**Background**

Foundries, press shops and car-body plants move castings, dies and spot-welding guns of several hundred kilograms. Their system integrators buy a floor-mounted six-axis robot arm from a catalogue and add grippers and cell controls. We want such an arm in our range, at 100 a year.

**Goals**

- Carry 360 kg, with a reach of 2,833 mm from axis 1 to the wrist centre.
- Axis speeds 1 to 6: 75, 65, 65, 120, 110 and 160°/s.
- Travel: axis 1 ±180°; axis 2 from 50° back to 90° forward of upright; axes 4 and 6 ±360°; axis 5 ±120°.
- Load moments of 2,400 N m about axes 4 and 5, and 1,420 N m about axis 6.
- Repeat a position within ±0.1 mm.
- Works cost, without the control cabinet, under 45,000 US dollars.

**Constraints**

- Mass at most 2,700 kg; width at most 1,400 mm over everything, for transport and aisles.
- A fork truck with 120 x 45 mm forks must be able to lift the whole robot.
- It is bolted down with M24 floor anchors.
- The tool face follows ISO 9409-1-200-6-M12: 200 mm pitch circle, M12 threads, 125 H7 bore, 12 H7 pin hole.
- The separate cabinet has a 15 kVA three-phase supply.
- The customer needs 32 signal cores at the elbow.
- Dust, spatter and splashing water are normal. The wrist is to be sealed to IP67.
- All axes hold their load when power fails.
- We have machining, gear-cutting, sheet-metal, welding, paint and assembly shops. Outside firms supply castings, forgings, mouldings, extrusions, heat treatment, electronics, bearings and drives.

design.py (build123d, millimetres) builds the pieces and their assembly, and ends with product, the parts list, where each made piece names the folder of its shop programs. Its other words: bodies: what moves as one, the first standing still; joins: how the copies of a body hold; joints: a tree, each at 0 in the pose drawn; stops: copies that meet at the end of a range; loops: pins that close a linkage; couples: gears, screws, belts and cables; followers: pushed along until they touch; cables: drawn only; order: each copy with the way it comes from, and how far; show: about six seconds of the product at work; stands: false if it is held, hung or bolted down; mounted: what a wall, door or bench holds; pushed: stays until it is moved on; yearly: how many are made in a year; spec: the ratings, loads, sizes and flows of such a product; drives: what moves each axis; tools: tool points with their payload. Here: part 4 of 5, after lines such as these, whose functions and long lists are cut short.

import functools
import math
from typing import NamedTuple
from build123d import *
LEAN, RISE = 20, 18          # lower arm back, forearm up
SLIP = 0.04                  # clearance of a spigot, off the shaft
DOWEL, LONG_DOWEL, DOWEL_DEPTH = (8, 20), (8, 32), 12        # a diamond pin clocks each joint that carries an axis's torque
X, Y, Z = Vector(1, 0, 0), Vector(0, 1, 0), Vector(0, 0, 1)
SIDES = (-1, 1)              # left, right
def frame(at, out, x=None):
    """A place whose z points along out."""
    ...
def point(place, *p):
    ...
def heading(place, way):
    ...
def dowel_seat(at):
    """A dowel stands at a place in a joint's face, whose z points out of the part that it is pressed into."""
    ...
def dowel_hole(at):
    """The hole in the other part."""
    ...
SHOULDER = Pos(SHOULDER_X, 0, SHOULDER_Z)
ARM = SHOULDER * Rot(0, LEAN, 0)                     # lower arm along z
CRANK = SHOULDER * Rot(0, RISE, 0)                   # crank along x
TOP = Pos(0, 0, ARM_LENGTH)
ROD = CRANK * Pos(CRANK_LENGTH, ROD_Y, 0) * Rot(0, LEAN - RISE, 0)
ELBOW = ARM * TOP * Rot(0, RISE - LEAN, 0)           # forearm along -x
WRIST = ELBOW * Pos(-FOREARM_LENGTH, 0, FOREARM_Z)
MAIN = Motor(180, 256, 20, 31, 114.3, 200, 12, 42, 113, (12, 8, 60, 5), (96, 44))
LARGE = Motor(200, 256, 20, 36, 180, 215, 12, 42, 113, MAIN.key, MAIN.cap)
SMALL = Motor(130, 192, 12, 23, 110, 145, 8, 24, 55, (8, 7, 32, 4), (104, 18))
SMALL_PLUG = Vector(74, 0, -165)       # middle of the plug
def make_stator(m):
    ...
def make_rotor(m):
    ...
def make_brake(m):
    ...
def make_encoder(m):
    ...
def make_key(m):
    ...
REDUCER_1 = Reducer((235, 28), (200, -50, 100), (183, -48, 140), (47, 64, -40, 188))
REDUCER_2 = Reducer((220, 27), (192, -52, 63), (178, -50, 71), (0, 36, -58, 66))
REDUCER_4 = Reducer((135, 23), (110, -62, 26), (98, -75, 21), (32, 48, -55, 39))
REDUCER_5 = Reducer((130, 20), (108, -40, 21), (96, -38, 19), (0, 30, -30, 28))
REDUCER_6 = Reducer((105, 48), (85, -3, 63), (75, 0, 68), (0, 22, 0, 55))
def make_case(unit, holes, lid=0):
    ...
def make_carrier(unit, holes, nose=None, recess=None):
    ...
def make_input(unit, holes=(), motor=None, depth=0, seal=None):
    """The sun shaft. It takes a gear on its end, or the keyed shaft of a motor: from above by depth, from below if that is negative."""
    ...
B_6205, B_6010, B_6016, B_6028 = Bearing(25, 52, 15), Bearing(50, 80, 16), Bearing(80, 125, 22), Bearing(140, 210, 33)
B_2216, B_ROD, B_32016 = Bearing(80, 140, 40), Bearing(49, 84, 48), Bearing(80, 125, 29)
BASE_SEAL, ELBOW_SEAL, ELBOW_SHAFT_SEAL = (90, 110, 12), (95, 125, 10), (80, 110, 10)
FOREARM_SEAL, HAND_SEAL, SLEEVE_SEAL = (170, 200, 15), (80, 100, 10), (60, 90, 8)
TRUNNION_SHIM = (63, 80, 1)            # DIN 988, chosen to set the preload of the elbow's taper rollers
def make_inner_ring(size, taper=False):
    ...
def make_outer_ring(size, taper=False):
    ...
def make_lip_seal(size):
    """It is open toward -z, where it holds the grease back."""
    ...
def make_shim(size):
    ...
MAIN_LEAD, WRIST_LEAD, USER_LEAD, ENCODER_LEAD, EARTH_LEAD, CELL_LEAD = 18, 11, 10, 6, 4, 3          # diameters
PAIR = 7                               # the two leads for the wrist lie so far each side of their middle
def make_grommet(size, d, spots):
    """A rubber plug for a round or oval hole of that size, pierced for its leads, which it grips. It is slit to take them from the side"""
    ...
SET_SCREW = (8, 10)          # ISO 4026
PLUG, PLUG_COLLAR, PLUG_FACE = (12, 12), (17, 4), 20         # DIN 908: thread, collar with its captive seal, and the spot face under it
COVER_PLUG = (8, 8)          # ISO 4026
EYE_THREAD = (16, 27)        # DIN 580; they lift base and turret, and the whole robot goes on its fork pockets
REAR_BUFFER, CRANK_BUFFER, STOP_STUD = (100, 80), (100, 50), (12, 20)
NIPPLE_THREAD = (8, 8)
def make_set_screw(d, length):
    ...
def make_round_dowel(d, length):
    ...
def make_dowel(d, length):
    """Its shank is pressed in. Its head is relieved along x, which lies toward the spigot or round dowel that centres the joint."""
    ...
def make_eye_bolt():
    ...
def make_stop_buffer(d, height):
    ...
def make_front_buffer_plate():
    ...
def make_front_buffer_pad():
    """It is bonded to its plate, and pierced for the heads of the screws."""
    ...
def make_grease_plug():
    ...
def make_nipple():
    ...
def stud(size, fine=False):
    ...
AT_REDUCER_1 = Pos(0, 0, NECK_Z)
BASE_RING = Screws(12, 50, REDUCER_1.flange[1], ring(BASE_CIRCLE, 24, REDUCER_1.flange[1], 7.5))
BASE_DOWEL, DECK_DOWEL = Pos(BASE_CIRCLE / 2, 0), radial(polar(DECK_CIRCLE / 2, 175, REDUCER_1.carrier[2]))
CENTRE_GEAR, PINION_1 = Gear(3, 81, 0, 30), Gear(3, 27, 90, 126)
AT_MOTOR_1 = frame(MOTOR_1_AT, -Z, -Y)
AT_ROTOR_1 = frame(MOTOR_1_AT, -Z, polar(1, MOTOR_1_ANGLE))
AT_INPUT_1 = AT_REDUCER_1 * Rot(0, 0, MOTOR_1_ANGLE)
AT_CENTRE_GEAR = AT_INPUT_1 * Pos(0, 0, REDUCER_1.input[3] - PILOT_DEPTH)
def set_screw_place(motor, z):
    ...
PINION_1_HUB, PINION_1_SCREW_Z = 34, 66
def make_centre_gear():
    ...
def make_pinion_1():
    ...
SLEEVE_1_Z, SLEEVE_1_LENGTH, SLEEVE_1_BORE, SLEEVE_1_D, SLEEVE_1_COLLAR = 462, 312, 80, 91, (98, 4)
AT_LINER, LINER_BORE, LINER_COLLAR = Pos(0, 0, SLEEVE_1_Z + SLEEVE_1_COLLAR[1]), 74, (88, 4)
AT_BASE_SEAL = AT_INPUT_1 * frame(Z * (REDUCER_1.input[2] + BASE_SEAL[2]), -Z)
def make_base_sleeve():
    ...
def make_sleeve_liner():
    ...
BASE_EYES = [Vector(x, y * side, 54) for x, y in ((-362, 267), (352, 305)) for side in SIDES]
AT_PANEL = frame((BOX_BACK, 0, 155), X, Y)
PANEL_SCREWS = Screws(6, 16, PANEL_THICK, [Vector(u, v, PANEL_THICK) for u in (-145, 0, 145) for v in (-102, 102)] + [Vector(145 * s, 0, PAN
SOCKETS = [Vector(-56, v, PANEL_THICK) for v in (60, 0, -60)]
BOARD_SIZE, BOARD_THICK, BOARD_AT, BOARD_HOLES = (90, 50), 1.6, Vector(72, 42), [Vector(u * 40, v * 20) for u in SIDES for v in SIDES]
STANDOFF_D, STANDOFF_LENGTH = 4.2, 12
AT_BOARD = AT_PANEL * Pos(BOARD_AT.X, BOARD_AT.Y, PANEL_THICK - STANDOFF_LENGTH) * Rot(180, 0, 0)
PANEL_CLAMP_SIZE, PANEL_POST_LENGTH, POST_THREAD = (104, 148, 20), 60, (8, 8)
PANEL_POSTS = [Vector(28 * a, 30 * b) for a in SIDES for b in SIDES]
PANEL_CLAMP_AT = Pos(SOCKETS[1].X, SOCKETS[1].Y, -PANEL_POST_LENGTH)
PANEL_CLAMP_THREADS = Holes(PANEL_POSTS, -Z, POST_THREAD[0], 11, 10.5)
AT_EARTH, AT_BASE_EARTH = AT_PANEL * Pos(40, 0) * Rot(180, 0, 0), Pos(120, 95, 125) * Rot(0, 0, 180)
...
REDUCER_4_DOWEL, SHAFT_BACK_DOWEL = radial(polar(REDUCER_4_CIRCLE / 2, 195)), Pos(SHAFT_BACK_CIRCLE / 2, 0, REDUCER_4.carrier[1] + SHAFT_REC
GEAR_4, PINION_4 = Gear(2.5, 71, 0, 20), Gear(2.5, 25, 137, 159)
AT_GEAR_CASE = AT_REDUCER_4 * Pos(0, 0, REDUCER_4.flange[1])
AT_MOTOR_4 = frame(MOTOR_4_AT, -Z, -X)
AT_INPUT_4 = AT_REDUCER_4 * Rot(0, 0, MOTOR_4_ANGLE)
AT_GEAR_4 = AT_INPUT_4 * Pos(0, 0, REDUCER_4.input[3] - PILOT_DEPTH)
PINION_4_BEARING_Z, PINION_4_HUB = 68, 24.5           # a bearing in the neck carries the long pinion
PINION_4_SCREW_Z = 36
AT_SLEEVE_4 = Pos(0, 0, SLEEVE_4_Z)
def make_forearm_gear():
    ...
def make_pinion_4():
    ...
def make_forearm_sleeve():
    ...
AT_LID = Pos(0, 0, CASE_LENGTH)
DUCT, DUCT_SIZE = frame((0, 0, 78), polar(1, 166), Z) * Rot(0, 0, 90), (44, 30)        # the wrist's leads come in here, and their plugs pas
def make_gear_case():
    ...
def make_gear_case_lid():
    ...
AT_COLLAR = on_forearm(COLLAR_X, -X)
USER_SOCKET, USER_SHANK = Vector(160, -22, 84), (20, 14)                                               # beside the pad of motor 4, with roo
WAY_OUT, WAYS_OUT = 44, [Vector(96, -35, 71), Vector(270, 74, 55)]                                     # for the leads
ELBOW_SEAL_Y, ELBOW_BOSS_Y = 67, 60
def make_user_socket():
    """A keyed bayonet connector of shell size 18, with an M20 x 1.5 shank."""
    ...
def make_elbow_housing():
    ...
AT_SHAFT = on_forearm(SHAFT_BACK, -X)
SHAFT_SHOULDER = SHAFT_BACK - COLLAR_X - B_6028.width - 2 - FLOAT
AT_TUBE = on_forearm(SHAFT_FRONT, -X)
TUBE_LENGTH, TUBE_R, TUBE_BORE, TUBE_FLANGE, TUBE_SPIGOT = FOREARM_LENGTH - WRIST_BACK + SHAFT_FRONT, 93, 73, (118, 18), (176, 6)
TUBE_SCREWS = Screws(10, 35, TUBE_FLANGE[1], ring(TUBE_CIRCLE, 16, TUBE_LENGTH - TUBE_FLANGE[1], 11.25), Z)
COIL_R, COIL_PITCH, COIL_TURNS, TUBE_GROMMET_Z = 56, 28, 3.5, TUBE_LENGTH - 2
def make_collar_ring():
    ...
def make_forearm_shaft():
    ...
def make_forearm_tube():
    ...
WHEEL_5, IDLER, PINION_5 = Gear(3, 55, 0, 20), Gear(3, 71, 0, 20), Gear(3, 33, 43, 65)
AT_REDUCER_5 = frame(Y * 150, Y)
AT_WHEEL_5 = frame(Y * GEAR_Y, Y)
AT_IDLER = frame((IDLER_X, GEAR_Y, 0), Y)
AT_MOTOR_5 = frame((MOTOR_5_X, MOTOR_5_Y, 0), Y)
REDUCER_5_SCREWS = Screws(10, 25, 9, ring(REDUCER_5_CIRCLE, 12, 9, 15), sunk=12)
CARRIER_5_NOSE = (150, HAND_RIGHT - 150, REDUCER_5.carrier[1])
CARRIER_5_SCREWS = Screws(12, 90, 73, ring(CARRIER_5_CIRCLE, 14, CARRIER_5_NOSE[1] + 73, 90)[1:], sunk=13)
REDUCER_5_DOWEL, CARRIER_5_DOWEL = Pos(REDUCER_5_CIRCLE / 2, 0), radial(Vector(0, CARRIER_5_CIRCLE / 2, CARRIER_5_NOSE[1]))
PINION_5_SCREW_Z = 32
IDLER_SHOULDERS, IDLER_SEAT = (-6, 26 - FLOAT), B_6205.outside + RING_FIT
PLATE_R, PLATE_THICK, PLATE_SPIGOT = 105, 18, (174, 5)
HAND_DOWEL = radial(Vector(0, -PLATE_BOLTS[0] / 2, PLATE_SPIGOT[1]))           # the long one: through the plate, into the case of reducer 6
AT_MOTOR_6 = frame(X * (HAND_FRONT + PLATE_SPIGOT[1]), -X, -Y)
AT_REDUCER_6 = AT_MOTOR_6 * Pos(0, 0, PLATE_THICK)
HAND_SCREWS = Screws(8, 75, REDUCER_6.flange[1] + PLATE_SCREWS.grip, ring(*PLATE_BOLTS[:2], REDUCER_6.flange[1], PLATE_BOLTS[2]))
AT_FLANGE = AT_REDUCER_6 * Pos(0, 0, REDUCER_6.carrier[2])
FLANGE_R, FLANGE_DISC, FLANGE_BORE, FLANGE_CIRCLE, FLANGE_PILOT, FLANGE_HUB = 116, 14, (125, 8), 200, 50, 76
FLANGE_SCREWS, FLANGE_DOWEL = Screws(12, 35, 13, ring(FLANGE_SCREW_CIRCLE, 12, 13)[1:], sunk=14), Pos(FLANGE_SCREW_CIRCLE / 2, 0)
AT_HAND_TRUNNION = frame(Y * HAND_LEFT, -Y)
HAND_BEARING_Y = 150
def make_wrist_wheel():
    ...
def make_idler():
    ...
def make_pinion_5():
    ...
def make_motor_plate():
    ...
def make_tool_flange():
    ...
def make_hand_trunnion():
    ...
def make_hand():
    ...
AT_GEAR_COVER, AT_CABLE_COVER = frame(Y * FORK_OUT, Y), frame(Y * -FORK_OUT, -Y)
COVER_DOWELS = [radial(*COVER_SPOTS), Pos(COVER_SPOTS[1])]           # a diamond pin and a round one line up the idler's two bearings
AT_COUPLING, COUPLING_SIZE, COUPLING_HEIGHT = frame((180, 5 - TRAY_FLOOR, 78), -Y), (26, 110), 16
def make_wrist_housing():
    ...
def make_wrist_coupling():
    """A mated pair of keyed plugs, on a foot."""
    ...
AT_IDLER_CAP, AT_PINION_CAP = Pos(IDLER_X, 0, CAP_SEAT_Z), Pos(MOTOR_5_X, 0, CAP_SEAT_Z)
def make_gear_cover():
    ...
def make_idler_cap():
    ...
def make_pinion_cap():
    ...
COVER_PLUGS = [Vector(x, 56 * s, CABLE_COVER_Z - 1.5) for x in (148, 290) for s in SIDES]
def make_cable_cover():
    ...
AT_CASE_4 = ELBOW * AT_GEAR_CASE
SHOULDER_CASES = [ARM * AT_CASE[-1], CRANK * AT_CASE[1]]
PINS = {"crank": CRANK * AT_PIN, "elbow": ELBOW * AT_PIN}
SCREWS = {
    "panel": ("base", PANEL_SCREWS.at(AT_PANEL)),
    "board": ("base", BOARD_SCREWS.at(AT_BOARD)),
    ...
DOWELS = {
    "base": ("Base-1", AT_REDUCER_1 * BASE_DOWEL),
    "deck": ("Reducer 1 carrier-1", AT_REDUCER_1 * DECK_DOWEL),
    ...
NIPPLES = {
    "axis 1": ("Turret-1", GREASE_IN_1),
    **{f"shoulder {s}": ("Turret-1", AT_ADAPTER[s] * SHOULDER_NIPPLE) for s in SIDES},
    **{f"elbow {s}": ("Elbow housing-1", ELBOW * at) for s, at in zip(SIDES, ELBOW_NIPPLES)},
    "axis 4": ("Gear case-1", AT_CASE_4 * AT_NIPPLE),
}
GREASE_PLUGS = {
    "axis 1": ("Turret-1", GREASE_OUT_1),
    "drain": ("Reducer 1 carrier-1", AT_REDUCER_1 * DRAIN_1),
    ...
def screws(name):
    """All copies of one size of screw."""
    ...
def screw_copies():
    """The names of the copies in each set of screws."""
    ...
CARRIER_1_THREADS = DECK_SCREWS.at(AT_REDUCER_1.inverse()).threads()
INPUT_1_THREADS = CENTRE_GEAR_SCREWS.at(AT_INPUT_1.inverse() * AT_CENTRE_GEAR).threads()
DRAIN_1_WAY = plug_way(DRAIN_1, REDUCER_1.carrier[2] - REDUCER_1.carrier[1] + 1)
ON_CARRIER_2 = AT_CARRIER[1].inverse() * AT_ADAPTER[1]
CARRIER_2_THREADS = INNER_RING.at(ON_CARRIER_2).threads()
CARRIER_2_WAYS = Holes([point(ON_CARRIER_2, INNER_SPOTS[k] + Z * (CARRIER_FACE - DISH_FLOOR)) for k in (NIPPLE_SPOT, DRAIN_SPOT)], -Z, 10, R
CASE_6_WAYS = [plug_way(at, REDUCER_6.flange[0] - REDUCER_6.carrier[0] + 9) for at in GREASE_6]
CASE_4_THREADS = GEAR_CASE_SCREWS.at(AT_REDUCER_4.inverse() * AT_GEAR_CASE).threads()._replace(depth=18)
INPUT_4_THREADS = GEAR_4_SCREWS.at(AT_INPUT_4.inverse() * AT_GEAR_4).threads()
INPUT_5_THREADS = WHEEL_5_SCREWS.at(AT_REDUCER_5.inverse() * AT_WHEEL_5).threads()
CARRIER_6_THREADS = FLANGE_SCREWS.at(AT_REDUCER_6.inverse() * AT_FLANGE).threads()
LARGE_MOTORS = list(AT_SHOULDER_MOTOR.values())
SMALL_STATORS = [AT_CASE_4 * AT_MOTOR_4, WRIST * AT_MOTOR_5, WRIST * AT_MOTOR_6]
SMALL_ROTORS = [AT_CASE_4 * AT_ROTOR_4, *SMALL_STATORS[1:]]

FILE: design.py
SET_SCREWS = [AT_ROTOR_1 * set_screw_place(MAIN, PINION_1_SCREW_Z), SMALL_ROTORS[0] * set_screw_place(SMALL, PINION_4_SCREW_Z), SMALL_ROTORS[1] * set_screw_place(SMALL, PINION_5_SCREW_Z)]
ELBOW_BEARINGS = [ELBOW * frame(Y * s * ELBOW_BEARING_Y, Y * s) for s in SIDES]
ROD_BEARINGS = [ROD * eye * Pos(0, 0, -B_ROD.width / 2) for eye in AT_ROD_EYE[1::2]]
CRANK_BEARING, HAND_BEARING = ARM * AT_JOURNAL * Pos(0, 0, -B_2216.width), WRIST * frame(Y * -HAND_BEARING_Y, -Y)
PINION_BEARING = SMALL_ROTORS[0] * Pos(0, 0, PINION_4_BEARING_Z)
TWIN, AXIS_4_DROP = [X * PAIR * s for s in SIDES], 8          # the leads run so far below axis 4
BEARINGS_6205 = [WRIST * AT_IDLER * Pos(0, 0, z) for z in (IDLER_SHOULDERS[0] - B_6205.width, IDLER_SHOULDERS[1])]
AT_FOREARM_BEARING = ELBOW * AT_SHAFT * Pos(0, 0, SHAFT_SHOULDER)

if __name__ == "__main__":
    large_stator, large_rotor, large_brake, large_encoder, main_key = (make(LARGE) for make in (make_stator, make_rotor, make_brake, make_encoder, make_key))
    small_stator, small_rotor, small_brake, small_encoder, small_key = (make(SMALL) for make in (make_stator, make_rotor, make_brake, make_encoder, make_key))
    shoulder_case = make_case(REDUCER_2, [CASE_SCREWS.holes(), dowel_hole(CASE_DOWEL)], lid=8)
    shoulder_carrier = make_carrier(REDUCER_2, [CARRIER_2_THREADS, CARRIER_2_WAYS, dowel_hole(ON_CARRIER_2 * CARRIER_DOWEL)])
    shoulder_input = make_input(REDUCER_2, motor=LARGE, depth=68)
    adapter, o_ring, cup, pocket, trunnion, pin, bush = make_shoulder_adapter(), make_o_ring(), make_crush_cup(), make_fork_pocket(), make_elbow_trunnion(), make_rod_pin(), make_pin_bush()
    plate, eye, standoff, dowel, nipple, grease_plug = make_motor_plate(), make_eye_bolt(), make_standoff(), make_dowel(*DOWEL), make_nipple(), make_grease_plug()
    assembly = Compound(children=[
        Location() * make_base(),  # Base-1
        AT_PANEL * make_connector_panel(),  # Connector panel-1
        AT_PANEL * Pos(SOCKETS[0]) * make_socket(0),  # Main socket-1
        AT_PANEL * Pos(SOCKETS[1]) * make_socket(1),  # Wrist socket-1
        AT_PANEL * Pos(SOCKETS[2]) * make_socket(2),  # Signal socket-1
        *[AT_BOARD * Pos(p.X, p.Y, -STANDOFF_LENGTH) * standoff for p in BOARD_HOLES],  # Standoff
        AT_BOARD * make_battery_board(),  # Battery board-1
        *[AT_PANEL * PANEL_CLAMP_AT * Pos(p) * make_post(PANEL_POST_LENGTH) for p in PANEL_POSTS],  # Panel post
        AT_PANEL * PANEL_CLAMP_AT * make_panel_clamp(),  # Panel clamp-1
        AT_BATTERY * make_battery_pack(),  # Battery pack-1
        *[place * make_earth_terminal() for place in (AT_EARTH, AT_BASE_EARTH)],  # Earth terminal
        AT_STOP_LEVER * make_stop_lever(),  # Stop lever-1
        AT_STOP_LEVER * Pos(0, 0, -PIVOT_SUNK) * make_stop_pivot(),  # Stop pivot-1
        *[place * cup for place in AT_CUPS],  # Crush cup
        AT_HATCH * make_base_hatch(),  # Base hatch-1
        *[Pos(p) * eye for p in BASE_EYES + TURRET_EYES],  # Eye bolt
        AT_REDUCER_1 * make_case(REDUCER_1, [BASE_RING.holes(), dowel_hole(BASE_DOWEL)]),  # Reducer 1 case-1
        AT_REDUCER_1 * make_carrier(REDUCER_1, [CARRIER_1_THREADS, DRAIN_1_WAY, dowel_seat(DECK_DOWEL)]),  # Reducer 1 carrier-1
        AT_INPUT_1 * make_input(REDUCER_1, [INPUT_1_THREADS], seal=BASE_SEAL),  # Reducer 1 input-1
        AT_BASE_SEAL * make_lip_seal(BASE_SEAL),  # Base seal-1
        AT_CENTRE_GEAR * make_centre_gear(),  # Centre gear-1
        Location() * make_turret(),  # Turret-1
        Pos(0, 0, SLEEVE_1_Z) * make_base_sleeve(),  # Base sleeve-1
        AT_LINER * make_sleeve_liner(),  # Sleeve liner-1
        *[place * make_grommet(LEAD_HOLE, MAIN_LEAD, [X * -LEAD_DROP]) for place in AT_LEAD_HOLE.values()],  # Turret grommet
        AT_ROTOR_1 * make_pinion_1(),  # Pinion 1-1
        *[place * pocket for place in AT_POCKET.values()],  # Fork pocket
        *[place * make_lead_clip() for place in AT_CLIPS],  # Lead clip
        AT_TURRET_CLAMP * make_turret_clamp(),  # Turret clamp-1
        *[place * make_front_buffer_plate() for place in AT_FRONT_BUFFERS],  # Front buffer plate
        *[place * make_front_buffer_pad() for place in AT_FRONT_BUFFERS],  # Front buffer pad
        AT_REAR_STOP * make_stop_buffer(*REAR_BUFFER),  # Rear buffer-1
        AT_CRANK_STOP * make_stop_buffer(*CRANK_BUFFER),  # Crank buffer-1
        AT_MOTOR_1 * make_stator(MAIN),  # Main motor stator-1
        AT_ROTOR_1 * make_rotor(MAIN),  # Main motor rotor-1
        AT_MOTOR_1 * make_brake(MAIN),  # Main motor brake-1
        AT_MOTOR_1 * make_encoder(MAIN),  # Main motor encoder-1
        *[place * large_stator for place in LARGE_MOTORS],  # Shoulder motor stator
        *[place * large_rotor for place in LARGE_MOTORS],  # Shoulder motor rotor
        *[place * large_brake for place in LARGE_MOTORS],  # Shoulder motor brake
        *[place * large_encoder for place in LARGE_MOTORS],  # Shoulder motor encoder
        *[place * MAIN.key_place * main_key for place in (AT_ROTOR_1, *LARGE_MOTORS)],  # Main key
        *[place * shoulder_case for place in SHOULDER_CASES],  # Shoulder reducer case
        *[place * shoulder_carrier for place in AT_CARRIER.values()],  # Shoulder reducer carrier
        *[place * shoulder_input for place in AT_CARRIER.values()],  # Shoulder reducer input
        *[place * adapter for place in AT_ADAPTER.values()],  # Shoulder adapter
        *[place * Pos(0, 0, O_RING_Z) * o_ring for place in AT_ADAPTER.values()],  # O-ring
        AT_GUARD[-1] * make_left_lead_guard(),  # Left lead guard-1
        AT_GUARD[1] * make_right_lead_guard(),  # Right lead guard-1
        ARM * make_lower_arm(),  # Lower arm-1
        ARM * AT_ARM_COVER * make_arm_cover(),  # Arm cover-1
        ARM * AT_CLAMP * make_post(POST_LENGTH),  # Clamp post-1
        ARM * AT_CLAMP * make_harness_clamp(),  # Harness clamp-1
        ARM * AT_ARM_BUFFER * make_buffer(),  # Buffer-1
        CRANK * make_crank(),  # Crank-1
        CRANK * AT_JOURNAL * make_crank_journal(),  # Crank journal-1
        CRANK_BEARING * make_inner_ring(B_2216),  # Bearing 2216 inner ring-1
        CRANK_BEARING * make_outer_ring(B_2216),  # Bearing 2216 outer ring-1
        ROD * make_tie_rod(),  # Tie rod-1
        *[place * make_inner_ring(B_ROD) for place in ROD_BEARINGS],  # Bearing DU4984 inner ring
        *[place * make_outer_ring(B_ROD) for place in ROD_BEARINGS],  # Bearing DU4984 outer ring
        *[place * pin for place in PINS.values()],  # Rod pin
        *[place * bush for place in PINS.values()],  # Pin bush
        ELBOW * make_elbow_housing(),  # Elbow housing-1
        ELBOW * Pos(USER_SOCKET) * make_user_socket(),  # User socket-1
        ELBOW * frame(WAYS_OUT[0], Z, Y) * make_grommet((WAY_OUT, WAY_OUT), WRIST_LEAD, TWIN),  # Twin grommet-1
        ELBOW * Pos(WAYS_OUT[1]) * make_grommet((WAY_OUT, WAY_OUT), WRIST_LEAD, [Vector()]),  # Single grommet-1
        *[place * make_inner_ring(B_32016, True) for place in ELBOW_BEARINGS],  # Bearing 32016 cone
        *[place * make_outer_ring(B_32016, True) for place in ELBOW_BEARINGS],  # Bearing 32016 cup
        *[ELBOW * frame(Y * s * ELBOW_HUB_Y, -Y * s) * make_lip_seal(ELBOW_SEAL) for s in SIDES],  # Elbow seal
        *[ELBOW * frame(Y * s * (ELBOW_SEAL_Y + ELBOW_SHAFT_SEAL[2]), -Y * s) * make_lip_seal(ELBOW_SHAFT_SEAL) for s in SIDES],  # Elbow shaft seal
        ARM * TOP * AT_ELBOW_SHAFT * make_elbow_shaft(),  # Elbow shaft-1
        *[ARM * TOP * frame(Y * s * ELBOW_SHAFT_END, Y * s) * make_shim(TRUNNION_SHIM) for s in SIDES],  # Trunnion shim
        *[ARM * TOP * place * trunnion for place in AT_TRUNNION.values()],  # Elbow trunnion
        ELBOW * AT_REDUCER_4 * make_case(REDUCER_4, [REDUCER_4_SCREWS.holes(), CASE_4_THREADS, dowel_hole(REDUCER_4_DOWEL)]),  # Reducer 4 case-1
        ELBOW * AT_REDUCER_4 * make_carrier(REDUCER_4, [SHAFT_BACK_SCREWS.holes(), dowel_hole(SHAFT_BACK_DOWEL)], recess=(B_6028.bore, REDUCER_4.carrier[1], REDUCER_4.carrier[1] + SHAFT_RECESS)),  # Reducer 4 carrier-1
        ELBOW * AT_INPUT_4 * make_input(REDUCER_4, [INPUT_4_THREADS]),  # Reducer 4 input-1
        ELBOW * AT_GEAR_4 * make_forearm_gear(),  # Forearm gear-1
        AT_CASE_4 * make_gear_case(),  # Gear case-1
        AT_CASE_4 * AT_SLEEVE_4 * make_forearm_sleeve(),  # Forearm sleeve-1
        AT_CASE_4 * AT_LID * make_gear_case_lid(),  # Gear case lid-1
        AT_CASE_4 * DUCT * Pos(0, 0, 112) * make_grommet(DUCT_SIZE, WRIST_LEAD, TWIN),  # Duct grommet-1
        *[place * nipple for _, place in NIPPLES.values()],  # Grease nipple
        SMALL_ROTORS[0] * make_pinion_4(),  # Pinion 4-1
        PINION_BEARING * make_inner_ring(B_6010),  # Bearing 6010 inner ring-1
        PINION_BEARING * make_outer_ring(B_6010),  # Bearing 6010 outer ring-1
        *[place * small_stator for place in SMALL_STATORS],  # Wrist motor stator
        *[place * small_rotor for place in SMALL_ROTORS],  # Wrist motor rotor
        *[place * small_brake for place in SMALL_STATORS],  # Wrist motor brake
        *[place * small_encoder for place in SMALL_STATORS],  # Wrist motor encoder

        *[place * SMALL.key_place * small_key for place in SMALL_ROTORS],  # Wrist key
        *[place * make_set_screw(*SET_SCREW) for place in SET_SCREWS],  # Set screw
        ELBOW * AT_SHAFT * make_forearm_shaft(),  # Forearm shaft-1
        ELBOW * AT_SHAFT * make_lip_seal(SLEEVE_SEAL),  # Sleeve seal-1
        AT_FOREARM_BEARING * make_inner_ring(B_6028),  # Bearing 6028 inner ring-1
        AT_FOREARM_BEARING * make_outer_ring(B_6028),  # Bearing 6028 outer ring-1
        ELBOW * AT_COLLAR * make_collar_ring(),  # Collar ring-1
        ELBOW * AT_COLLAR * Pos(0, 0, 5) * make_lip_seal(FOREARM_SEAL),  # Forearm seal-1
        ELBOW * AT_TUBE * make_forearm_tube(),  # Forearm tube-1
        ELBOW * AT_TUBE * Pos(0, 0, TUBE_GROMMET_Z) * make_grommet((2 * TUBE_BORE, 2 * TUBE_BORE), WRIST_LEAD, [Y * COIL_R * s for s in SIDES]),  # Tube grommet-1
        WRIST * make_wrist_housing(),  # Wrist housing-1
        WRIST * AT_COUPLING * make_wrist_coupling(),  # Wrist coupling-1
        *[place * Pos(0, 0, -DOWEL_DEPTH) * dowel for _, place in DOWELS.values()],  # Dowel
        WRIST * AT_MOTOR_6 * HAND_DOWEL * Pos(0, 0, -DOWEL_DEPTH) * make_dowel(*LONG_DOWEL),  # Long dowel-1
        WRIST * AT_GEAR_COVER * COVER_DOWELS[1] * Pos(0, 0, -DOWEL_DEPTH) * make_round_dowel(*DOWEL),  # Round dowel-1
        WRIST * AT_REDUCER_5 * make_case(REDUCER_5, [REDUCER_5_SCREWS.holes(), dowel_hole(REDUCER_5_DOWEL)]),  # Reducer 5 case-1
        WRIST * AT_REDUCER_5 * make_carrier(REDUCER_5, [CARRIER_5_SCREWS.holes(), dowel_hole(CARRIER_5_DOWEL)], nose=CARRIER_5_NOSE),  # Reducer 5 carrier-1
        WRIST * AT_REDUCER_5 * make_input(REDUCER_5, [INPUT_5_THREADS]),  # Reducer 5 input-1
        WRIST * AT_WHEEL_5 * make_wrist_wheel(),  # Wrist wheel-1
        WRIST * AT_IDLER * make_idler(),  # Idler-1
        *[place * make_inner_ring(B_6205) for place in BEARINGS_6205],  # Bearing 6205 inner ring
        *[place * make_outer_ring(B_6205) for place in BEARINGS_6205],  # Bearing 6205 outer ring
        WRIST * AT_MOTOR_5 * make_pinion_5(),  # Pinion 5-1
        *[place * plate for place in SMALL_STATORS[1:]],  # Motor plate
        WRIST * AT_GEAR_COVER * make_gear_cover(),  # Gear cover-1
        WRIST * AT_GEAR_COVER * AT_IDLER_CAP * make_idler_cap(),  # Idler cap-1
        WRIST * AT_GEAR_COVER * AT_PINION_CAP * make_pinion_cap(),  # Pinion cap-1
        *[place * grease_plug for _, place in GREASE_PLUGS.values()],  # Grease plug
        WRIST * AT_CABLE_COVER * make_cable_cover(),  # Cable cover-1
        *[WRIST * AT_CABLE_COVER * Pos(p) * make_set_screw(*COVER_PLUG) for p in COVER_PLUGS],  # Cover plug
        WRIST * make_hand(),  # Hand-1
        WRIST * AT_HAND_TRUNNION * make_hand_trunnion(),  # Hand trunnion-1
        HAND_BEARING * make_inner_ring(B_6016),  # Bearing 6016 inner ring-1
        HAND_BEARING * make_outer_ring(B_6016),  # Bearing 6016 outer ring-1
        HAND_BEARING * Pos(0, 0, -18) * make_lip_seal(HAND_SEAL),  # Hand seal-1
        WRIST * AT_REDUCER_6 * make_case(REDUCER_6, [HAND_SCREWS.holes(REDUCER_6.flange[1]), dowel_hole(Pos(0, 0, -PLATE_SPIGOT[1]) * HAND_DOWEL), *CASE_6_WAYS]),  # Reducer 6 case-1
        WRIST * AT_REDUCER_6 * make_carrier(REDUCER_6, [CARRIER_6_THREADS, dowel_seat(AT_REDUCER_6.inverse() * AT_FLANGE * FLANGE_DOWEL)], nose=(FLANGE_PILOT, REDUCER_6.carrier[2] - 6, REDUCER_6.carrier[2] + 6)),  # Reducer 6 carrier-1
        WRIST * AT_REDUCER_6 * make_input(REDUCER_6, motor=SMALL, depth=-40),  # Reducer 6 input-1
        WRIST * AT_FLANGE * make_tool_flange(),  # Tool flange-1
        *screws("Screw M3x8"),  # Screw M3x8
        *screws("Screw M4x8"),  # Screw M4x8
        *screws("Screw M4x10"),  # Screw M4x10
        *screws("Screw M5x8"),  # Screw M5x8
        *screws("Screw M5x12"),  # Screw M5x12
        *screws("Screw M6x16"),  # Screw M6x16
        *screws("Screw M6x20"),  # Screw M6x20
        *screws("Screw M6x25"),  # Screw M6x25
        *screws("Screw M8x20"),  # Screw M8x20
        *screws("Screw M8x25"),  # Screw M8x25
        *screws("Screw M8x40"),  # Screw M8x40
        *screws("Screw M8x45"),  # Screw M8x45
        *screws("Screw M8x75"),  # Screw M8x75
        *screws("Screw M10x25"),  # Screw M10x25
        *screws("Screw M10x30"),  # Screw M10x30
        *screws("Screw M10x35"),  # Screw M10x35
        *screws("Screw M12x20"),  # Screw M12x20
        *screws("Screw M12x30"),  # Screw M12x30
        *screws("Screw M12x35"),  # Screw M12x35
        *screws("Screw M12x40"),  # Screw M12x40
        *screws("Screw M12x45"),  # Screw M12x45
        *screws("Screw M12x50"),  # Screw M12x50
        *screws("Screw M12x70"),  # Screw M12x70
        *screws("Screw M12x90"),  # Screw M12x90
        *screws("Screw M12x100"),  # Screw M12x100
        *screws("Screw M16x45"),  # Screw M16x45
        *screws("Screw M16x70"),  # Screw M16x70
        *screws("Flush screw M5x12"),  # Flush screw M5x12
        *screws("Flush screw M5x16"),  # Flush screw M5x16
        *screws("Flush screw M6x16"),  # Flush screw M6x16
        *screws("Flush screw M8x20"),  # Flush screw M8x20
        *screws("Flush screw M10x35"),  # Flush screw M10x35
        *screws("Flush screw M10x120"),  # Flush screw M10x120
        *screws("Flush screw M12x30"),  # Flush screw M12x30
        *screws("Flush screw M12x50"),  # Flush screw M12x50
    ])


# ================================================================ the product
RED, RED_PLASTIC, DARK = "#dc1423 paint", "#dc1423 plastic", "#3c434b paint"
IRON, ALLOY, PLAIN, SHAFT_STEEL, TEMPERED = "ductile iron", "aluminium A356", "mild steel S235", "steel C45", "alloy steel 42CrMo4"
MADE = {
    **{name: (IRON, RED) for name in ("Base", "Turret", "Shoulder adapter", "Lower arm", "Crank", "Tie rod", "Elbow housing", "Gear case", "Forearm tube", "Wrist housing", "Hand")},
    **{name: (ALLOY, RED) for name in ("Gear cover", "Cable cover")},
    **{name: (PLAIN, RED) for name in ("Connector panel", "Base hatch", "Fork pocket", "Arm cover", "Gear case lid")},
    **{name: (TEMPERED, "steel") for name in ("Centre gear", "Pinion 1", "Forearm gear", "Pinion 4", "Wrist wheel", "Idler", "Pinion 5")},
    **{name: (TEMPERED, RED) for name in ("Rod pin", "Elbow trunnion")},
    **{name: (TEMPERED, "steel") for name in ("Crank journal", "Hand trunnion")},
    **{name: (SHAFT_STEEL, RED) for name in ("Pin bush", "Collar ring", "Motor plate", "Idler cap", "Pinion cap")},
    **{name: (SHAFT_STEEL, "steel") for name in ("Base sleeve", "Forearm sleeve", "Forearm shaft")},
    "Left lead guard": (PLAIN, RED), "Tool flange": (SHAFT_STEEL, DARK), "Battery board": ("FR4", "green"),
    "Elbow shaft": ("hardened shaft steel", "steel"), "Stop lever": ("structural steel S355", RED),
    "Right lead guard": (PLAIN, RED), "Crush cup": (PLAIN, RED), "Sleeve liner": ("acetal (POM)", "black plastic"), "Buffer": (PLAIN, RED),
}


def unit(label, name, parts, finish="steel"):
    """The parts of one bought unit: name, kilograms and tapped holes of each."""
    return {f"{label} {part}": {"bought": name, "material": "steel", "finish": finish, "grams": round(1000 * kg), **({"threads": [t for h in holes for t in h.listed()]} if holes else {})}
            for part, kg, *holes in parts}


def bearing(number, size, kg, kind="sealed ball bearing", parts=("inner ring", "outer ring")):
    return unit(f"Bearing {number}", f"{kind} {number}, {size[0]} x {size[1]} x {size[2]}", [(parts[0], 0.45 * kg), (parts[1], 0.55 * kg)])


def lip_seal(size, grams):
    return {"bought": f"radial shaft seal DIN 3760 {size[0]} x {size[1]} x {size[2]}", "material": "rubber FKM", "finish": "black rubber", "grams": grams}


def part(name, material, finish, grams, *threads):
    return {"bought": name, "material": material, "finish": finish, "grams": grams, **({"threads": [t for listed in threads for t in listed]} if threads else {})}


def grommet(size, grams):
    return part(f"split rubber grommet for a hole of {size}, pierced for its leads", "rubber NBR", "black rubber", grams)


def post(length, grams):
    return part(f"hexagon spacer M8 x {length}, male and female", "steel", "zinc steel", grams, stud(POST_THREAD), post_threads(length).listed())


def diamond_pin(size, grams):
    return part(f"diamond dowel pin {size[0]} x {size[1]}, hardened and ground, shank p6, head {size[0] - SLIP}", "steel", "steel", grams)


def stop_buffer(size, grams):
    return part(f"polyurethane stop buffer {size[0]} x {size[1]}, 95 Shore A, with steel plate and M{STOP_STUD[0]} stud", "TPU", RED_PLASTIC, grams, stud(STOP_STUD))


def socket(size, inserts, grams):
    return part(f"rectangular modular connector, bulkhead housing size {size} B, with {inserts}", "aluminium A380", "light grey paint", grams)


BLOCK_BUFFER = "polyurethane block buffer 120 x 70 x 45, 95 Shore A, bonded to a steel plate"
PAINTED_OVER = {s.name for s in (BASE_RING, PANEL_SCREWS, BATTERY_SCREWS, POCKET_SCREWS, LASHING_SCREWS, OUTER_RING, INNER_RING, TUBE_SCREWS, HAND_SCREWS)}
BOUGHT = {
    **unit("Main motor", "AC servo motor 400 V 7.5 kW, 48 N m at 1500 rpm, 119 N m peak, 3000 rpm at most, with shaft seal, 24 V brake, absolute encoder and thermistor", [("stator", 25), ("rotor", 10), ("brake", 4), ("encoder", 0.4)], DARK),
    **unit("Shoulder motor", "AC servo motor 400 V 9 kW, 57 N m at 1500 rpm, 143 N m peak, 3000 rpm at most, with shaft seal, 24 V brake, absolute encoder and thermistor", [("stator", 31), ("rotor", 12), ("brake", 5), ("encoder", 0.4)], DARK),
    **unit("Wrist motor", "AC servo motor 400 V 3 kW, 19 N m at 1500 rpm, 54 N m peak, 3000 rpm at most, with shaft seal, 24 V brake, absolute encoder and thermistor", [("stator", 10), ("rotor", 3.5), ("brake", 1.5), ("encoder", 0.2)], DARK),
    **unit("Reducer 1", "hollow cycloidal reducer 78:1, 5000 N m, with main bearings", [("case", 38), ("carrier", 107, CARRIER_1_THREADS, DRAIN_1_WAY), ("input", 9, INPUT_1_THREADS)], RED),
    **unit("Shoulder reducer", "cycloidal reducer 275:1, 12 500 N m at 5 rpm (9000 at 15), 22 500 N m peak, with main bearings and seal", [("case", 34), ("carrier", 90, CARRIER_2_THREADS), ("input", 3)]),
    **unit("Reducer 4", "hollow cycloidal reducer 52.6:1, 2450 N m, with main bearings", [("case", 11, CASE_4_THREADS), ("carrier", 17), ("input", 3, INPUT_4_THREADS)], RED),
    **unit("Reducer 5", "cycloidal reducer 94:1, 2450 N m, with main bearings", [("case", 7), ("carrier", 16), ("input", 1.3, INPUT_5_THREADS)], RED),
    **unit("Reducer 6", "cycloidal reducer 111:1, 1570 N m, with main bearings and seal", [("case", 7, *CASE_6_WAYS), ("carrier", 9, CARRIER_6_THREADS), ("input", 0.6)], DARK),
    **bearing(6205, B_6205, 0.13), **bearing(6010, B_6010, 0.26), **bearing(6016, B_6016, 0.85, "sealed C3 ball bearing"), **bearing(6028, B_6028, 3.5),
    **bearing(2216, B_2216, 2.4, "sealed spherical roller bearing"), **bearing("DU4984", B_ROD, 1.1, "sealed and preset double-row taper roller bearing"),
    **bearing(32016, B_32016, 1.3, "taper roller bearing", ("cone", "cup")), "Trunnion shim": part("shim ring DIN 988 63 x 80 x 1", "steel", "steel", 15),
    "Base seal": lip_seal(BASE_SEAL, 55), "Elbow shaft seal": lip_seal(ELBOW_SHAFT_SEAL, 70), "Sleeve seal": lip_seal(SLEEVE_SEAL, 40),
    "Turret grommet": grommet("78 x 46", 42), "Twin grommet": grommet(WAY_OUT, 20), "Single grommet": grommet(WAY_OUT, 21), "Duct grommet": grommet("44 x 30", 13), "Tube grommet": grommet(2 * TUBE_BORE, 240),
    "Clamp post": post(POST_LENGTH, 110), "Panel post": post(PANEL_POST_LENGTH, 65),
    "Panel clamp": part("split strain-relief frame for seven leads of 10 to 18, with four M8 inserts", "PA6", "black plastic", 340, PANEL_CLAMP_THREADS.listed()),
    "Turret clamp": part("split cable clamp for four leads of 10 to 11, for two M6 screws", "PA6", "black plastic", 40),
    "Harness clamp": part("split cable clamp for four leads of 10 to 11, with M8 insert", "PA6", "black plastic", 30, CLAMP_THREADS.listed()),
    "Lead clip": part("rubber-lined clip DIN 3016 for 18, 15 wide", "steel", "zinc steel", 18),
    "Earth terminal": part("earth terminal M5 for 3 x 4 mm2, with toothed washer", "brass", "nickel", 16),
    "Stop pivot": part("shoulder screw ISO 7379 25 x 60, M20, class 12.9", "steel", RED, 430, stud(STOP_THREAD)),
    "Dowel": diamond_pin(DOWEL, 6), "Long dowel": diamond_pin(LONG_DOWEL, 9), "Round dowel": {"bought": "ISO2338 8x20"}, "Cover plug": {"bought": "ISO4026 M8x8", "finish": RED},
    "Elbow seal": lip_seal(ELBOW_SEAL, 80), "Forearm seal": lip_seal(FOREARM_SEAL, 190), "Hand seal": lip_seal(HAND_SEAL, 45),
    "O-ring": {"bought": f"O-ring {O_RING[0]} x {O_RING[1]}", "material": "rubber FKM", "finish": "black rubber", "grams": 32},
    "Main key": {"bought": "parallel key DIN 6885 A 12 x 8 x 60", "material": "steel", "finish": "steel", "grams": 43},
    "Wrist key": {"bought": "parallel key DIN 6885 A 8 x 7 x 32", "material": "steel", "finish": "steel", "grams": 13},
    "Set screw": {"bought": "ISO4026 M8x10"},
    "Grease plug": part("screw plug DIN 908 M12 x 1.5, with collar and captive FKM seal", "steel", "blackened steel", 15, stud(PLUG, fine=True)),
    "Grease nipple": {"bought": "grease nipple DIN 71412 A M8", "material": "steel", "finish": RED, "grams": 7, "threads": stud(NIPPLE_THREAD)},
    "Eye bolt": {"bought": "eye bolt DIN 580 M16", "material": "steel", "finish": RED, "grams": 290, "threads": stud(EYE_THREAD)},
    "Rear buffer": stop_buffer(REAR_BUFFER, 1100), "Crank buffer": stop_buffer(CRANK_BUFFER, 820),
    "Front buffer plate": part(BLOCK_BUFFER, "steel", RED, 650), "Front buffer pad": part(BLOCK_BUFFER, "TPU", RED_PLASTIC, 430),
    "Main socket": socket(24, "three modules of 3 x 690 V 40 A, one of 12 brake contacts and two screened ones of 20 signal contacts", 420),
    "Wrist socket": socket(16, "two modules of 6 x 500 V 16 A, one of 12 brake contacts and a screened one of 27 signal contacts", 320),
    "Signal socket": socket(10, "an insert of 42 x 250 V 10 A", 230),
    "Wrist coupling": part("keyed hybrid plug and coupling M23 on a foot, 4 x 630 V 30 A and 10 signal contacts", "zinc", "nickel", 240),
    "User socket": {"bought": "keyed bayonet connector, shell size 18, 32 poles, 60 V 2 A", "material": "zinc", "finish": RED, "grams": 70, "threads": stud(USER_SHANK, fine=True)},
    "Standoff": {"bought": "STANDOFF M3x12"},
    "Battery pack": {"bought": "lithium thionyl chloride cells 3.6 V 8 Ah in a holder", "material": "ABS", "finish": "black plastic", "grams": 90},
    **{s.name: {"bought": f"{'ISO10642' if s.flush else 'ISO4762'} M{s.d}x{s.length}", "finish": RED if s.flush or s.name in PAINTED_OVER else "blackened steel"} for _, s in SCREWS.values()},
}
BOUGHT["Reducer 6 case"]["finish"] = RED
FIXINGS = screw_copies()


def copies(name, *numbers):
    return [f"{name}-{n}" for n in numbers]


def each(names, *numbers):
    """Copies of several pieces; the first of each, if no number is given."""
    return [copy for name in names.split(", ") for copy in copies(name, *(numbers or (1,)))]


def motor(label, n, parts="stator brake encoder"):
    return [f"{label} motor {part}-{n}" for part in parts.split()]


def listed(name, table):
    """The names of the copies in a table of places."""
    return {key: f"{name}-{n}" for n, key in enumerate(table, 1)}


FITTINGS = {"Dowel": DOWELS, "Grease nipple": NIPPLES, "Grease plug": GREASE_PLUGS}
BLANKS = copies("Cover plug", *range(1, len(COVER_PLUGS) + 1))
BODIES = {
    "base": ["Base-1"],
    "stop lever": ["Stop lever-1"],
    "turret": [*each("Turret, Reducer 1 carrier, Base sleeve, Sleeve liner, Turret clamp, Rear buffer, Crank buffer, Left lead guard, Right lead guard"), *copies("Eye bolt", 5, 6),
               *motor("Main", 1), *motor("Shoulder", 1), *motor("Shoulder", 2), *copies("Lead clip", 1, 2, 3),
               *each("Fork pocket, Shoulder reducer carrier, Shoulder adapter, O-ring, Turret grommet, Front buffer plate, Front buffer pad", 1, 2)],
    "gear 1": each("Reducer 1 input, Base seal, Centre gear"),
    "rotor 1": each("Main motor rotor, Main key, Pinion 1, Set screw"),
    "rotor 2": [*each("Shoulder motor rotor, Shoulder reducer input"), "Main key-2"],
    "rotor 3": [*each("Shoulder motor rotor, Shoulder reducer input", 2), "Main key-3"],
    "lower arm": [*each("Lower arm, Arm cover, Clamp post, Harness clamp, Buffer, Shoulder reducer case, Bearing 2216 outer ring, Elbow shaft"),
                  *each("Elbow trunnion, Trunnion shim, Bearing 32016 cone", 1, 2)],
    "crank": [*each("Crank, Crank journal, Bearing 2216 inner ring, Rod pin, Pin bush, Bearing DU4984 inner ring"), "Shoulder reducer case-2"],
    "tie rod": ["Tie rod-1", *copies("Bearing DU4984 outer ring", 1, 2)],
    "elbow": [*each("Elbow housing, User socket, Reducer 4 case, Gear case, Forearm sleeve, Gear case lid, Collar ring, Forearm seal, Bearing 6028 outer ring, Bearing 6010 outer ring"),
              *each("Twin grommet, Single grommet, Duct grommet"), *each("Bearing 32016 cup, Elbow seal, Elbow shaft seal", 1, 2),
              *each("Rod pin, Pin bush, Bearing DU4984 inner ring", 2), *motor("Wrist", 1)],
    "gear 4": each("Reducer 4 input, Forearm gear"),
    "rotor 4": [*each("Wrist motor rotor, Wrist key, Pinion 4, Bearing 6010 inner ring"), "Set screw-2"],
    "forearm": [*each("Forearm shaft, Reducer 4 carrier, Bearing 6028 inner ring, Forearm tube, Wrist housing, Reducer 5 case, Motor plate, Gear cover, Idler cap, Pinion cap, Cable cover, Hand seal"),
                *each("Sleeve seal, Tube grommet, Wrist coupling, Round dowel, Bearing 6016 outer ring"), *BLANKS, *copies("Bearing 6205 outer ring", 1, 2), *motor("Wrist", 2)],
    "gear 5": each("Reducer 5 input, Wrist wheel"),
    "idler": ["Idler-1", *copies("Bearing 6205 inner ring", 1, 2)],
    "rotor 5": [*each("Wrist motor rotor, Wrist key", 2), "Pinion 5-1", "Set screw-3"],
    "hand": [*each("Hand, Hand trunnion, Long dowel, Reducer 5 carrier, Reducer 6 case, Bearing 6016 inner ring"), "Motor plate-2", *motor("Wrist", 3)],
    "rotor 6": [*each("Wrist motor rotor, Wrist key", 3), "Reducer 6 input-1"],
    "flange": each("Tool flange, Reducer 6 carrier"),
}
for key, (body, _) in SCREWS.items():
    BODIES[body] += FIXINGS[key]
for name, table in FITTINGS.items():
    for key, copy in listed(name, table).items():
        next(members for members in BODIES.values() if table[key][0] in members).append(copy)


def hinge(name, on, moves, place, way=Z, span=None):
    return {"name": name, "type": "hinge", "on": on, "moves": moves, "at": place.position, "axis": heading(place, way), **({"range": span} if span else {})}


ARMS_APART = (28, 155)
JOINTS = [
    hinge("axis 1", "base", "turret", Location(), Z, [-180, 180]),
    hinge("axis 2", "turret", "lower arm", SHOULDER, Y, [-ARM_FORWARD - LEAN, ARM_BACK - LEAN]),
    hinge("axis 3", "lower arm", "elbow", ELBOW, Y, [angle - 90 - RISE + LEAN for angle in ARMS_APART]),
    hinge("axis 4", "elbow", "forearm", WRIST, X, [-360, 360]),
    hinge("axis 5", "forearm", "hand", WRIST, Y, [-120, 120]),
    hinge("axis 6", "hand", "flange", WRIST, -X, [-360, 360]),
    hinge("stop lever", "base", "stop lever", AT_STOP_LEVER, Z, [-STOP_SWING, STOP_SWING]),
    hinge("crank", "turret", "crank", SHOULDER, Y),
    hinge("tie rod", "crank", "tie rod", ROD, Y),
    hinge("gear 1", "turret", "gear 1", AT_INPUT_1),
    hinge("rotor 1", "turret", "rotor 1", AT_ROTOR_1, -Z),
    hinge("rotor 2", "turret", "rotor 2", AT_SHOULDER_MOTOR[-1]),
    hinge("rotor 3", "turret", "rotor 3", AT_SHOULDER_MOTOR[1], -Z),
    hinge("gear 4", "elbow", "gear 4", ELBOW * AT_INPUT_4),
    hinge("rotor 4", "elbow", "rotor 4", SMALL_ROTORS[0], -Z),
    hinge("gear 5", "forearm", "gear 5", WRIST * AT_WHEEL_5),
    hinge("idler", "forearm", "idler", WRIST * AT_IDLER),
    hinge("rotor 5", "forearm", "rotor 5", SMALL_ROTORS[1]),
    hinge("rotor 6", "hand", "rotor 6", SMALL_ROTORS[2]),
]


def geared(follows, drive, ratio, names, unit=False):
    return {"follows": follows, "drive": drive, "ratio": ratio, "between": names.split(", "), **({"unit": True} if unit else {})}


COUPLES = [
    geared("gear 1", "axis 1", -78, "Reducer 1 input-1, Reducer 1 carrier-1", True),
    geared("rotor 1", "gear 1", -CENTRE_GEAR.teeth / PINION_1.teeth, "Pinion 1-1, Centre gear-1"),
    geared("rotor 2", "axis 2", -275, "Shoulder reducer input-1, Shoulder reducer case-1", True),
    geared("rotor 3", "crank", -275, "Shoulder reducer input-2, Shoulder reducer case-2", True),
    geared("gear 4", "axis 4", 52.6, "Reducer 4 input-1, Reducer 4 carrier-1", True),
    geared("rotor 4", "gear 4", -GEAR_4.teeth / PINION_4.teeth, "Pinion 4-1, Forearm gear-1"),
    geared("gear 5", "axis 5", 94, "Reducer 5 input-1, Reducer 5 carrier-1", True),
    geared("idler", "gear 5", -WHEEL_5.teeth / IDLER.teeth, "Idler-1, Wrist wheel-1"),
    geared("rotor 5", "idler", -IDLER.teeth / PINION_5.teeth, "Pinion 5-1, Idler-1"),
    geared("rotor 6", "axis 6", 111, "Reducer 6 input-1, Reducer 6 carrier-1", True),
]


def drive(axis, label, n, rated, peak, speed):
    return {"joint": f"axis {axis}", "by": motor(label, n, "stator rotor"), "rated": rated, "peak": peak, "speed": speed, "brake": True, **({"with": "axis 2"} if axis == 3 else {})}


# Motor 3 sits on the turret and turns the crank, so the rod takes the elbow's moment past axis 2: with 360 kg at full stretch,
# drive 2 holds 11 900 N m and drive 3 9100 N m. Drive 3 is listed on the elbow's hinge
DRIVES = [drive(1, "Main", 1, 5000, 12500, 75), drive(2, "Shoulder", 1, 12500, 22500, 65), drive(3, "Shoulder", 2, 12500, 22500, 65),
          drive(4, "Wrist", 1, 2400, 6000, 120), drive(5, "Wrist", 2, 2400, 6000, 110), drive(6, "Wrist", 3, 1420, 3900, 160)]

PRESSED = [*((f"O-ring-{n}", f"Shoulder adapter-{n}") for n in (1, 2)), ("Base sleeve-1", "Turret-1"), ("Sleeve liner-1", "Base sleeve-1"), ("Base seal-1", "Reducer 1 input-1"),
           *((f"Standoff-{n}", "Connector panel-1") for n in (1, 2, 3, 4)), *((copy, DOWELS[key][0]) for key, copy in listed("Dowel", DOWELS).items()), ("Long dowel-1", "Hand-1"),
           ("Main key-1", "Main motor rotor-1"), *((f"Main key-{n + 1}", f"Shoulder motor rotor-{n}") for n in (1, 2)), *((f"Wrist key-{n}", f"Wrist motor rotor-{n}") for n in (1, 2, 3)),
           ("Bearing 2216 inner ring-1", "Crank journal-1"), ("Bearing 6010 inner ring-1", "Pinion 4-1"),
           ("Bearing 6016 outer ring-1", "Wrist housing-1"), ("Bearing 6016 inner ring-1", "Hand trunnion-1"),
           *((copy, "Elbow housing-1") for copy in (*each("Twin grommet, Single grommet, Bearing 6028 outer ring"), *each("Bearing 32016 cup, Elbow seal, Elbow shaft seal", 1, 2))),
           *((f"Turret grommet-{n}", "Turret-1") for n in (1, 2)), ("Duct grommet-1", "Gear case-1"), ("Tube grommet-1", "Forearm tube-1"), ("Sleeve seal-1", "Forearm shaft-1"),
           *((f"Bearing 6205 inner ring-{n}", "Idler-1") for n in (1, 2)),
           *((f"Bearing DU4984 outer ring-{n}", "Tie rod-1") for n in (1, 2)), *((f"Bearing DU4984 inner ring-{n}", f"Rod pin-{n}") for n in (1, 2)),
           ("Bearing 6028 inner ring-1", "Forearm shaft-1"), ("Forearm seal-1", "Collar ring-1"), ("Hand seal-1", "Wrist housing-1"), ("Round dowel-1", "Wrist housing-1")]


# ---------------------------------------------------------------- order of assembly
def put(names, way=None, travel=60):
    names = names.split(", ") if isinstance(names, str) else names
    return {"put": names, **({"from": way, "travel": travel} if way is not None else {})}


def driven(*keys):
    """The steps that drive sets of screws home."""
    return [put(FIXINGS[key], -SCREWS[key][1].way, SCREWS[key][1].length + 5) for key in keys]


def driven_past(key, centre, lift):
    """Screws that come in from the side, away from a centre line, before they are driven."""
    s = SCREWS[key][1]
    aside = [((p - centre) - s.way * s.way.dot(p - centre)).normalized() for p in s.spots]
    return [{"put": [copy], "path": [-s.way * lift, way * 50]} for copy, way in zip(FIXINGS[key], aside)]


def fitted(name, *keys):
    """The steps that put in the dowels, nipples or plugs whose keys begin so."""
    table = FITTINGS[name]
    return [put(copy, heading(table[key][1], Z), 15) for key, copy in listed(name, table).items() if key.startswith(keys)]


def group(name, *steps):
    return {"group": name, "steps": list(steps)}


def rings(number, n, parts=("inner ring", "outer ring")):
    return [f"Bearing {number} {part}-{n}" for part in parts]


def tapers(number, n):
    return rings(number, n, ("cone", "cup"))


def reducer(label, n=1):
    return each(f"{label} case, {label} carrier, {label} input", n)


def servo(label, n, key, place, *more):
    """A motor with its key, and what goes on its shaft."""
    return group(f"{label} motor {n}", put(motor(label, n, "stator rotor brake encoder")), put(key, heading(place, X), 12), *more)


def pinion(name, n, place, travel):
    return put(name, heading(place, Z), travel), put(f"Set screw-{n}", heading(place, X), 14)


def pinned(n, body):
    """The bush goes in first: on the anvil of the press, it backs the inner ring as the pin goes through."""
    return [put(f"Pin bush-{n}", -Y, 35), put(f"Rod pin-{n}", Y, 110), *driven(f"{body} pin", f"{body} bush")]


BACK, UP = heading(ELBOW, X), heading(ARM, Z)
ORDER = [
    put("Base-1"), put(copies("Eye bolt", 1, 2, 3, 4), Z, 30), put("Earth terminal-2", Z, 20), *driven("base earth"),
    *(step for n, at in enumerate(AT_CUPS, 1) for step in (put(f"Crush cup-{n}", Z, 60), *driven(f"cup {n}"))), put("Stop lever-1", Z, 50), put("Stop pivot-1", Z, 95),
    group("panel clamp", put("Panel clamp-1"), put(copies("Panel post", 1, 2, 3, 4), X, 15)),
    group("panel", put("Connector panel-1"), put(copies("Standoff", 1, 2, 3, 4), X, 15), put("@panel clamp", -X, 20), *driven("panel posts"),
          put(each("Main socket, Wrist socket, Signal socket"), X, 30), *driven("socket 0", "socket 1", "socket 2"),
          put("Battery board-1", -X, 30), *driven("board"), put("Earth terminal-1", -X, 20), *driven("earth")),
    group("hatch", put("Base hatch-1"), put("Battery pack-1", -Y, 30), *driven("battery")),
    put("@panel", X, 100), *driven("panel"), put("@hatch", Y, 40), *driven("hatch"),
    group("reducer 1", put(reducer("Reducer 1")), put("Base seal-1", -Z, 25), *fitted("Grease plug", "drain"), *fitted("Dowel", "deck")),
    *fitted("Dowel", "base"), put("@reducer 1", Z, 150), *driven("base ring"), put("Centre gear-1", Z, 20), *driven("centre gear"),
    put("Turret-1", Z, 200), {"put": FIXINGS["deck"], "path": [Z * 200, X * 450]}, put("Base sleeve-1", Z, 325), put("Sleeve liner-1", Z, 330), put(copies("Eye bolt", 5, 6), Z, 30),
    *fitted("Grease nipple", "axis 1"), *fitted("Grease plug", "axis 1"), *(put(f"Turret grommet-{n}", Y * s, 45) for n, s in zip((1, 2), SIDES)),
    put(copies("Lead clip", 1, 2, 3), Z, 20), *driven("clip 0", "clip 1", "clip 2"), put("Turret clamp-1", Z, 20), *driven("turret clamp", "lashing -1", "lashing 1"),
    *(put(copy, heading(at, Z), 30) for copy, at in (("Rear buffer-1", AT_REAR_STOP), ("Crank buffer-1", AT_CRANK_STOP))),
    *(step for n in (1, 2) for step in (put(each("Front buffer plate, Front buffer pad", n), heading(AT_FRONT_STOP, Z), 40), put(FIXINGS[f"front buffer {n}"], heading(AT_FRONT_STOP, Z), 80))),
    *(put(f"Fork pocket-{n}", Y * s, 200) for n, s in zip((1, 2), SIDES)), *driven("pocket -1", "pocket 1"),

    group("journal", put("Crank journal-1"), put(rings(2216, 1), Y, 60)),
    group("crank", put("Crank-1"), put("@journal", -Y, 20), *driven("journal")),
    group("clamp", put("Arm cover-1"), put("Clamp post-1", Y, 20), *driven("post"), put("Harness clamp-1", Y, 15)),
    group("arm", put("Lower arm-1"), put("Buffer-1", heading(ARM, X), 20), *driven("buffer"), put("@clamp", -Y, 180), *driven("arm cover"), put("@crank", Y, 150)),
    put("@arm", Z, 600), *fitted("Dowel", "case", "cheek"),
    *(step for n, s, guard in zip((1, 2), SIDES, each("Left lead guard, Right lead guard")) for step in (
        put(reducer("Shoulder reducer", n), Y * s, 170), *driven(f"case {s}"),
        group(f"adapter {n}", put(f"Shoulder adapter-{n}"), *fitted("Dowel", f"carrier {s}"), {"put": [f"O-ring-{n}"], "in_place": "opened"}),
        put(f"@adapter {n}", Y * s, 40), *driven(f"outer ring {s}", f"inner ring {s}"), *fitted("Grease nipple", f"shoulder {s}"), *fitted("Grease plug", f"shoulder {s}"),
        servo("Shoulder", n, f"Main key-{n + 1}", AT_SHOULDER_MOTOR[s]), put(f"@Shoulder motor {n}", Y * s, 120), put(guard, Y * s, 15), *driven(f"shoulder motor {s}"))),

    group("shaft", put("Forearm shaft-1"), *fitted("Dowel", "shaft"), put("Sleeve seal-1", BACK, 15), put(reducer("Reducer 4"), BACK, 20), *driven("shaft back")),
    group("pinion 4", put("Pinion 4-1"), put(rings(6010, 1), BACK, 85)),
    servo("Wrist", 1, "Wrist key-1", SMALL_ROTORS[0], *pinion("@pinion 4", 2, SMALL_ROTORS[0], 60)),

    group("elbow", put("Elbow housing-1"), put("User socket-1, Twin grommet-1, Single grommet-1", heading(ELBOW, Z), 24), *fitted("Grease nipple", "elbow"), *fitted("Dowel", "reducer 4"),
          *(step for n, s in zip((1, 2), SIDES) for step in (put(f"Elbow shaft seal-{n}", Y * s, 65), put(tapers(32016, n), Y * s, 50), put(f"Elbow seal-{n}", Y * s, 20))),
          put("@shaft", BACK, 490), *driven("reducer 4"), put(rings(6028, 1), -BACK, 70),
          group("collar", put("Collar ring-1"), put("Forearm seal-1", -BACK, 25)), put("@collar", -BACK, 40), *driven("collar"),
          put("Forearm gear-1", BACK, 20), *driven("gear 4"),
          group("gear case", put("Gear case-1"), put("Duct grommet-1", heading(AT_CASE_4 * DUCT, Z), 70), put("Forearm sleeve-1", -BACK, 60), *driven("sleeve 4")),
          put("@gear case", BACK, 170), *driven("gear case"), put("Gear case lid-1", BACK, 20), *driven("lid"),
          *fitted("Grease nipple", "axis 4"), *fitted("Grease plug", "axis 4"), put("@Wrist motor 1", BACK, 170), *driven("motor 4")),
    put("@elbow", UP, 300), put("Elbow shaft-1", Y, 340),
    *(step for n, s in zip((1, 2), SIDES) for step in (
        group(f"trunnion {n}", put(f"Elbow trunnion-{n}"), put(f"Trunnion shim-{n}", -Y * s, 50)), put(f"@trunnion {n}", Y * s, 65), *driven(f"tie {s}", f"trunnion {s}"))),
    group("rod", put("Tie rod-1"), *(put(rings("DU4984", n), heading(at, Z), 55) for n, at in enumerate(ROD_BEARINGS, 1))),
    put("@rod", BACK, 150), *pinned(1, "crank"), *pinned(2, "elbow"),
    servo("Main", 1, "Main key-1", AT_ROTOR_1, *pinion("Pinion 1-1", 1, AT_ROTOR_1, 75)), put("@Main motor 1", Z, 130), *(put([copy], Z, MAIN.length + 80) for copy in FIXINGS["motor 1"]),

    put("Forearm tube-1", -BACK, 40), *driven("shaft front"), put("Tube grommet-1", -BACK, 20),
    servo("Wrist", 3, "Wrist key-3", SMALL_ROTORS[2]),
    group("drive 6", put("Motor plate-2"), put("@Wrist motor 3", BACK, 60), *driven("motor 6")),
    group("reducer 6", put(reducer("Reducer 6")), *fitted("Dowel", "flange")),
    group("hand", put("Hand-1"), put("Long dowel-1", -BACK, 15), put("@drive 6", -BACK, 230), put("@reducer 6", -BACK, 50), *driven("hand"),
          *fitted("Grease plug", "axis 6"), *fitted("Dowel", "carrier 5")),
    servo("Wrist", 2, "Wrist key-2", SMALL_ROTORS[1], *pinion("Pinion 5-1", 3, SMALL_ROTORS[1], 45)),
    group("drive 5", put("Motor plate-1"), put("@Wrist motor 2", -Y, 70), *driven("motor 5")),
    group("hand trunnion", put("Hand trunnion-1"), put(rings(6016, 1), Y, 70)),
    group("idler", put("Idler-1"), *(put(rings(6205, n), Y * s, 25) for n, s in zip((1, 2), SIDES))),
    group("wrist", put("Wrist housing-1"), *fitted("Dowel", "tube", "reducer 5", "cover"), put("Round dowel-1", Y, 15), put("@hand", -BACK, 320), put(reducer("Reducer 5"), Y, 100), *driven("reducer 5", "carrier 5"),
          put("Hand seal-1", -Y, 55), put("@hand trunnion", -Y, 75), *driven("hand trunnion"),
          put("@drive 5", Y, 270), *driven("plate 5"), put("Wrist wheel-1", Y, 25), *driven("wheel 5"),
          put("@idler", Y, 45), put("Gear cover-1", Y, 45), *driven("gear cover"),
          put("Idler cap-1", Y, 15), *driven("idler cap"), put("Pinion cap-1", Y, 15), *driven("pinion cap"), *fitted("Grease plug", "axis 5"),
          put("Wrist coupling-1", -Y, 40), *driven("coupling")),
    put("@wrist", -BACK, 30), *driven_past("tube", WRIST.position, 45), put("Tool flange-1", -BACK, 20), *driven("flange"),
    put("Cable cover-1", -Y, 20), *driven("cable cover"), put(BLANKS, -Y, 12),          # last, when the leads of motors 5 and 6 are plugged
]

# ---------------------------------------------------------------- harness inside the links
# Supply rails, all from the cabinet (3 x 380 V, 15 kVA), through the sockets of the connector panel:
#   motor power  400 V three-phase from six servo drives: 19 A rated for axis 1 and 23 A for axes 2 and 3, 57 A peak each (main socket, 4 x 4 mm2 with earth),
#                7 A rated and 21 A peak each for axes 4 to 6 (wrist socket, 4 x 1.5 mm2 with earth)
#   brakes       24 V DC from one output of each drive, 1.5 A on axes 1 to 3 and 0.8 A on axes 4 to 6; they close when it drops
#   encoders     5 V DC, 0.2 A each, with the data pair and the winding's thermistor, to the feedback input of each drive
#   earth        from the earth contacts of both motor sockets to the terminal on the panel, on to the terminal in the base, and in each lead to its motor's frame
#   back-up      3.6 V from the cells behind the base's hatch, 0.6 mA, through the battery board and its fuse to both motor sockets and on to the six encoders
#   user cable   32 x 0.2 mm2, 24 V DC, from the signal socket to the socket on the elbow housing
# One hybrid lead carries power, brake, encoder, back-up and thermistor to each motor; in its socket, power, brakes and signals have modules of their own.
# The stop buttons of cabinet and pendant open two contactors in series, which take the power off all six drives and all six brakes.
# The leads bear 180 degrees of twist a metre. Each is gripped by the clamp behind the panel, and next by a clip, grommet or clamp on the turret:
# between the two it lies in a bow in the base and a loop over the sleeve, with over a metre free for axis 1;
# the coil in the forearm tube gives two metres for axis 4, and the loop under the cable cover 0.7 for axis 5.
SMALL_PLUG_4 = point(AT_GEAR_CASE * AT_MOTOR_4, SMALL_PLUG + Z * 20)
BEND = 3.6                   # radius of a bend, in diameters
IN_SLEEVE = {"motor 1": (24, -10), "motor 2": (-4, -27), "motor 3": (-4, 27), "motor 4": (-2, 0), "motor 5": (-29, 7), "motor 6": (-29, -7), "user": (-15, 0)}
BASE_BOW, LOOP_Z = 45, 730
ELBOW_BOW = [(AT_CLAMP.position.X, 640), (45, 715), (-150, 810), (-110, 900)]
AXIS_5_LOOP = [(70, -168, 84), (-50, -180, 96), (-106, -188, 0), (-50, -196, -94), (50, -202, -96), (135, -207, -80), (125, -210, 0), (0, -211, 0), (0, -160, 0)]
CELL_SLACK = [(70, 325, 60), (70, 280, 42), (-60, 280, 42), (-60, 235, 42), (70, 235, 42), (40, 150, 42), (90, 55, 42), (330, 80, 42)]          # enough to lay the hatch beside the base
COUPLING_END = Vector(COUPLING_SIZE[1] / 2, 0, COUPLING_HEIGHT)
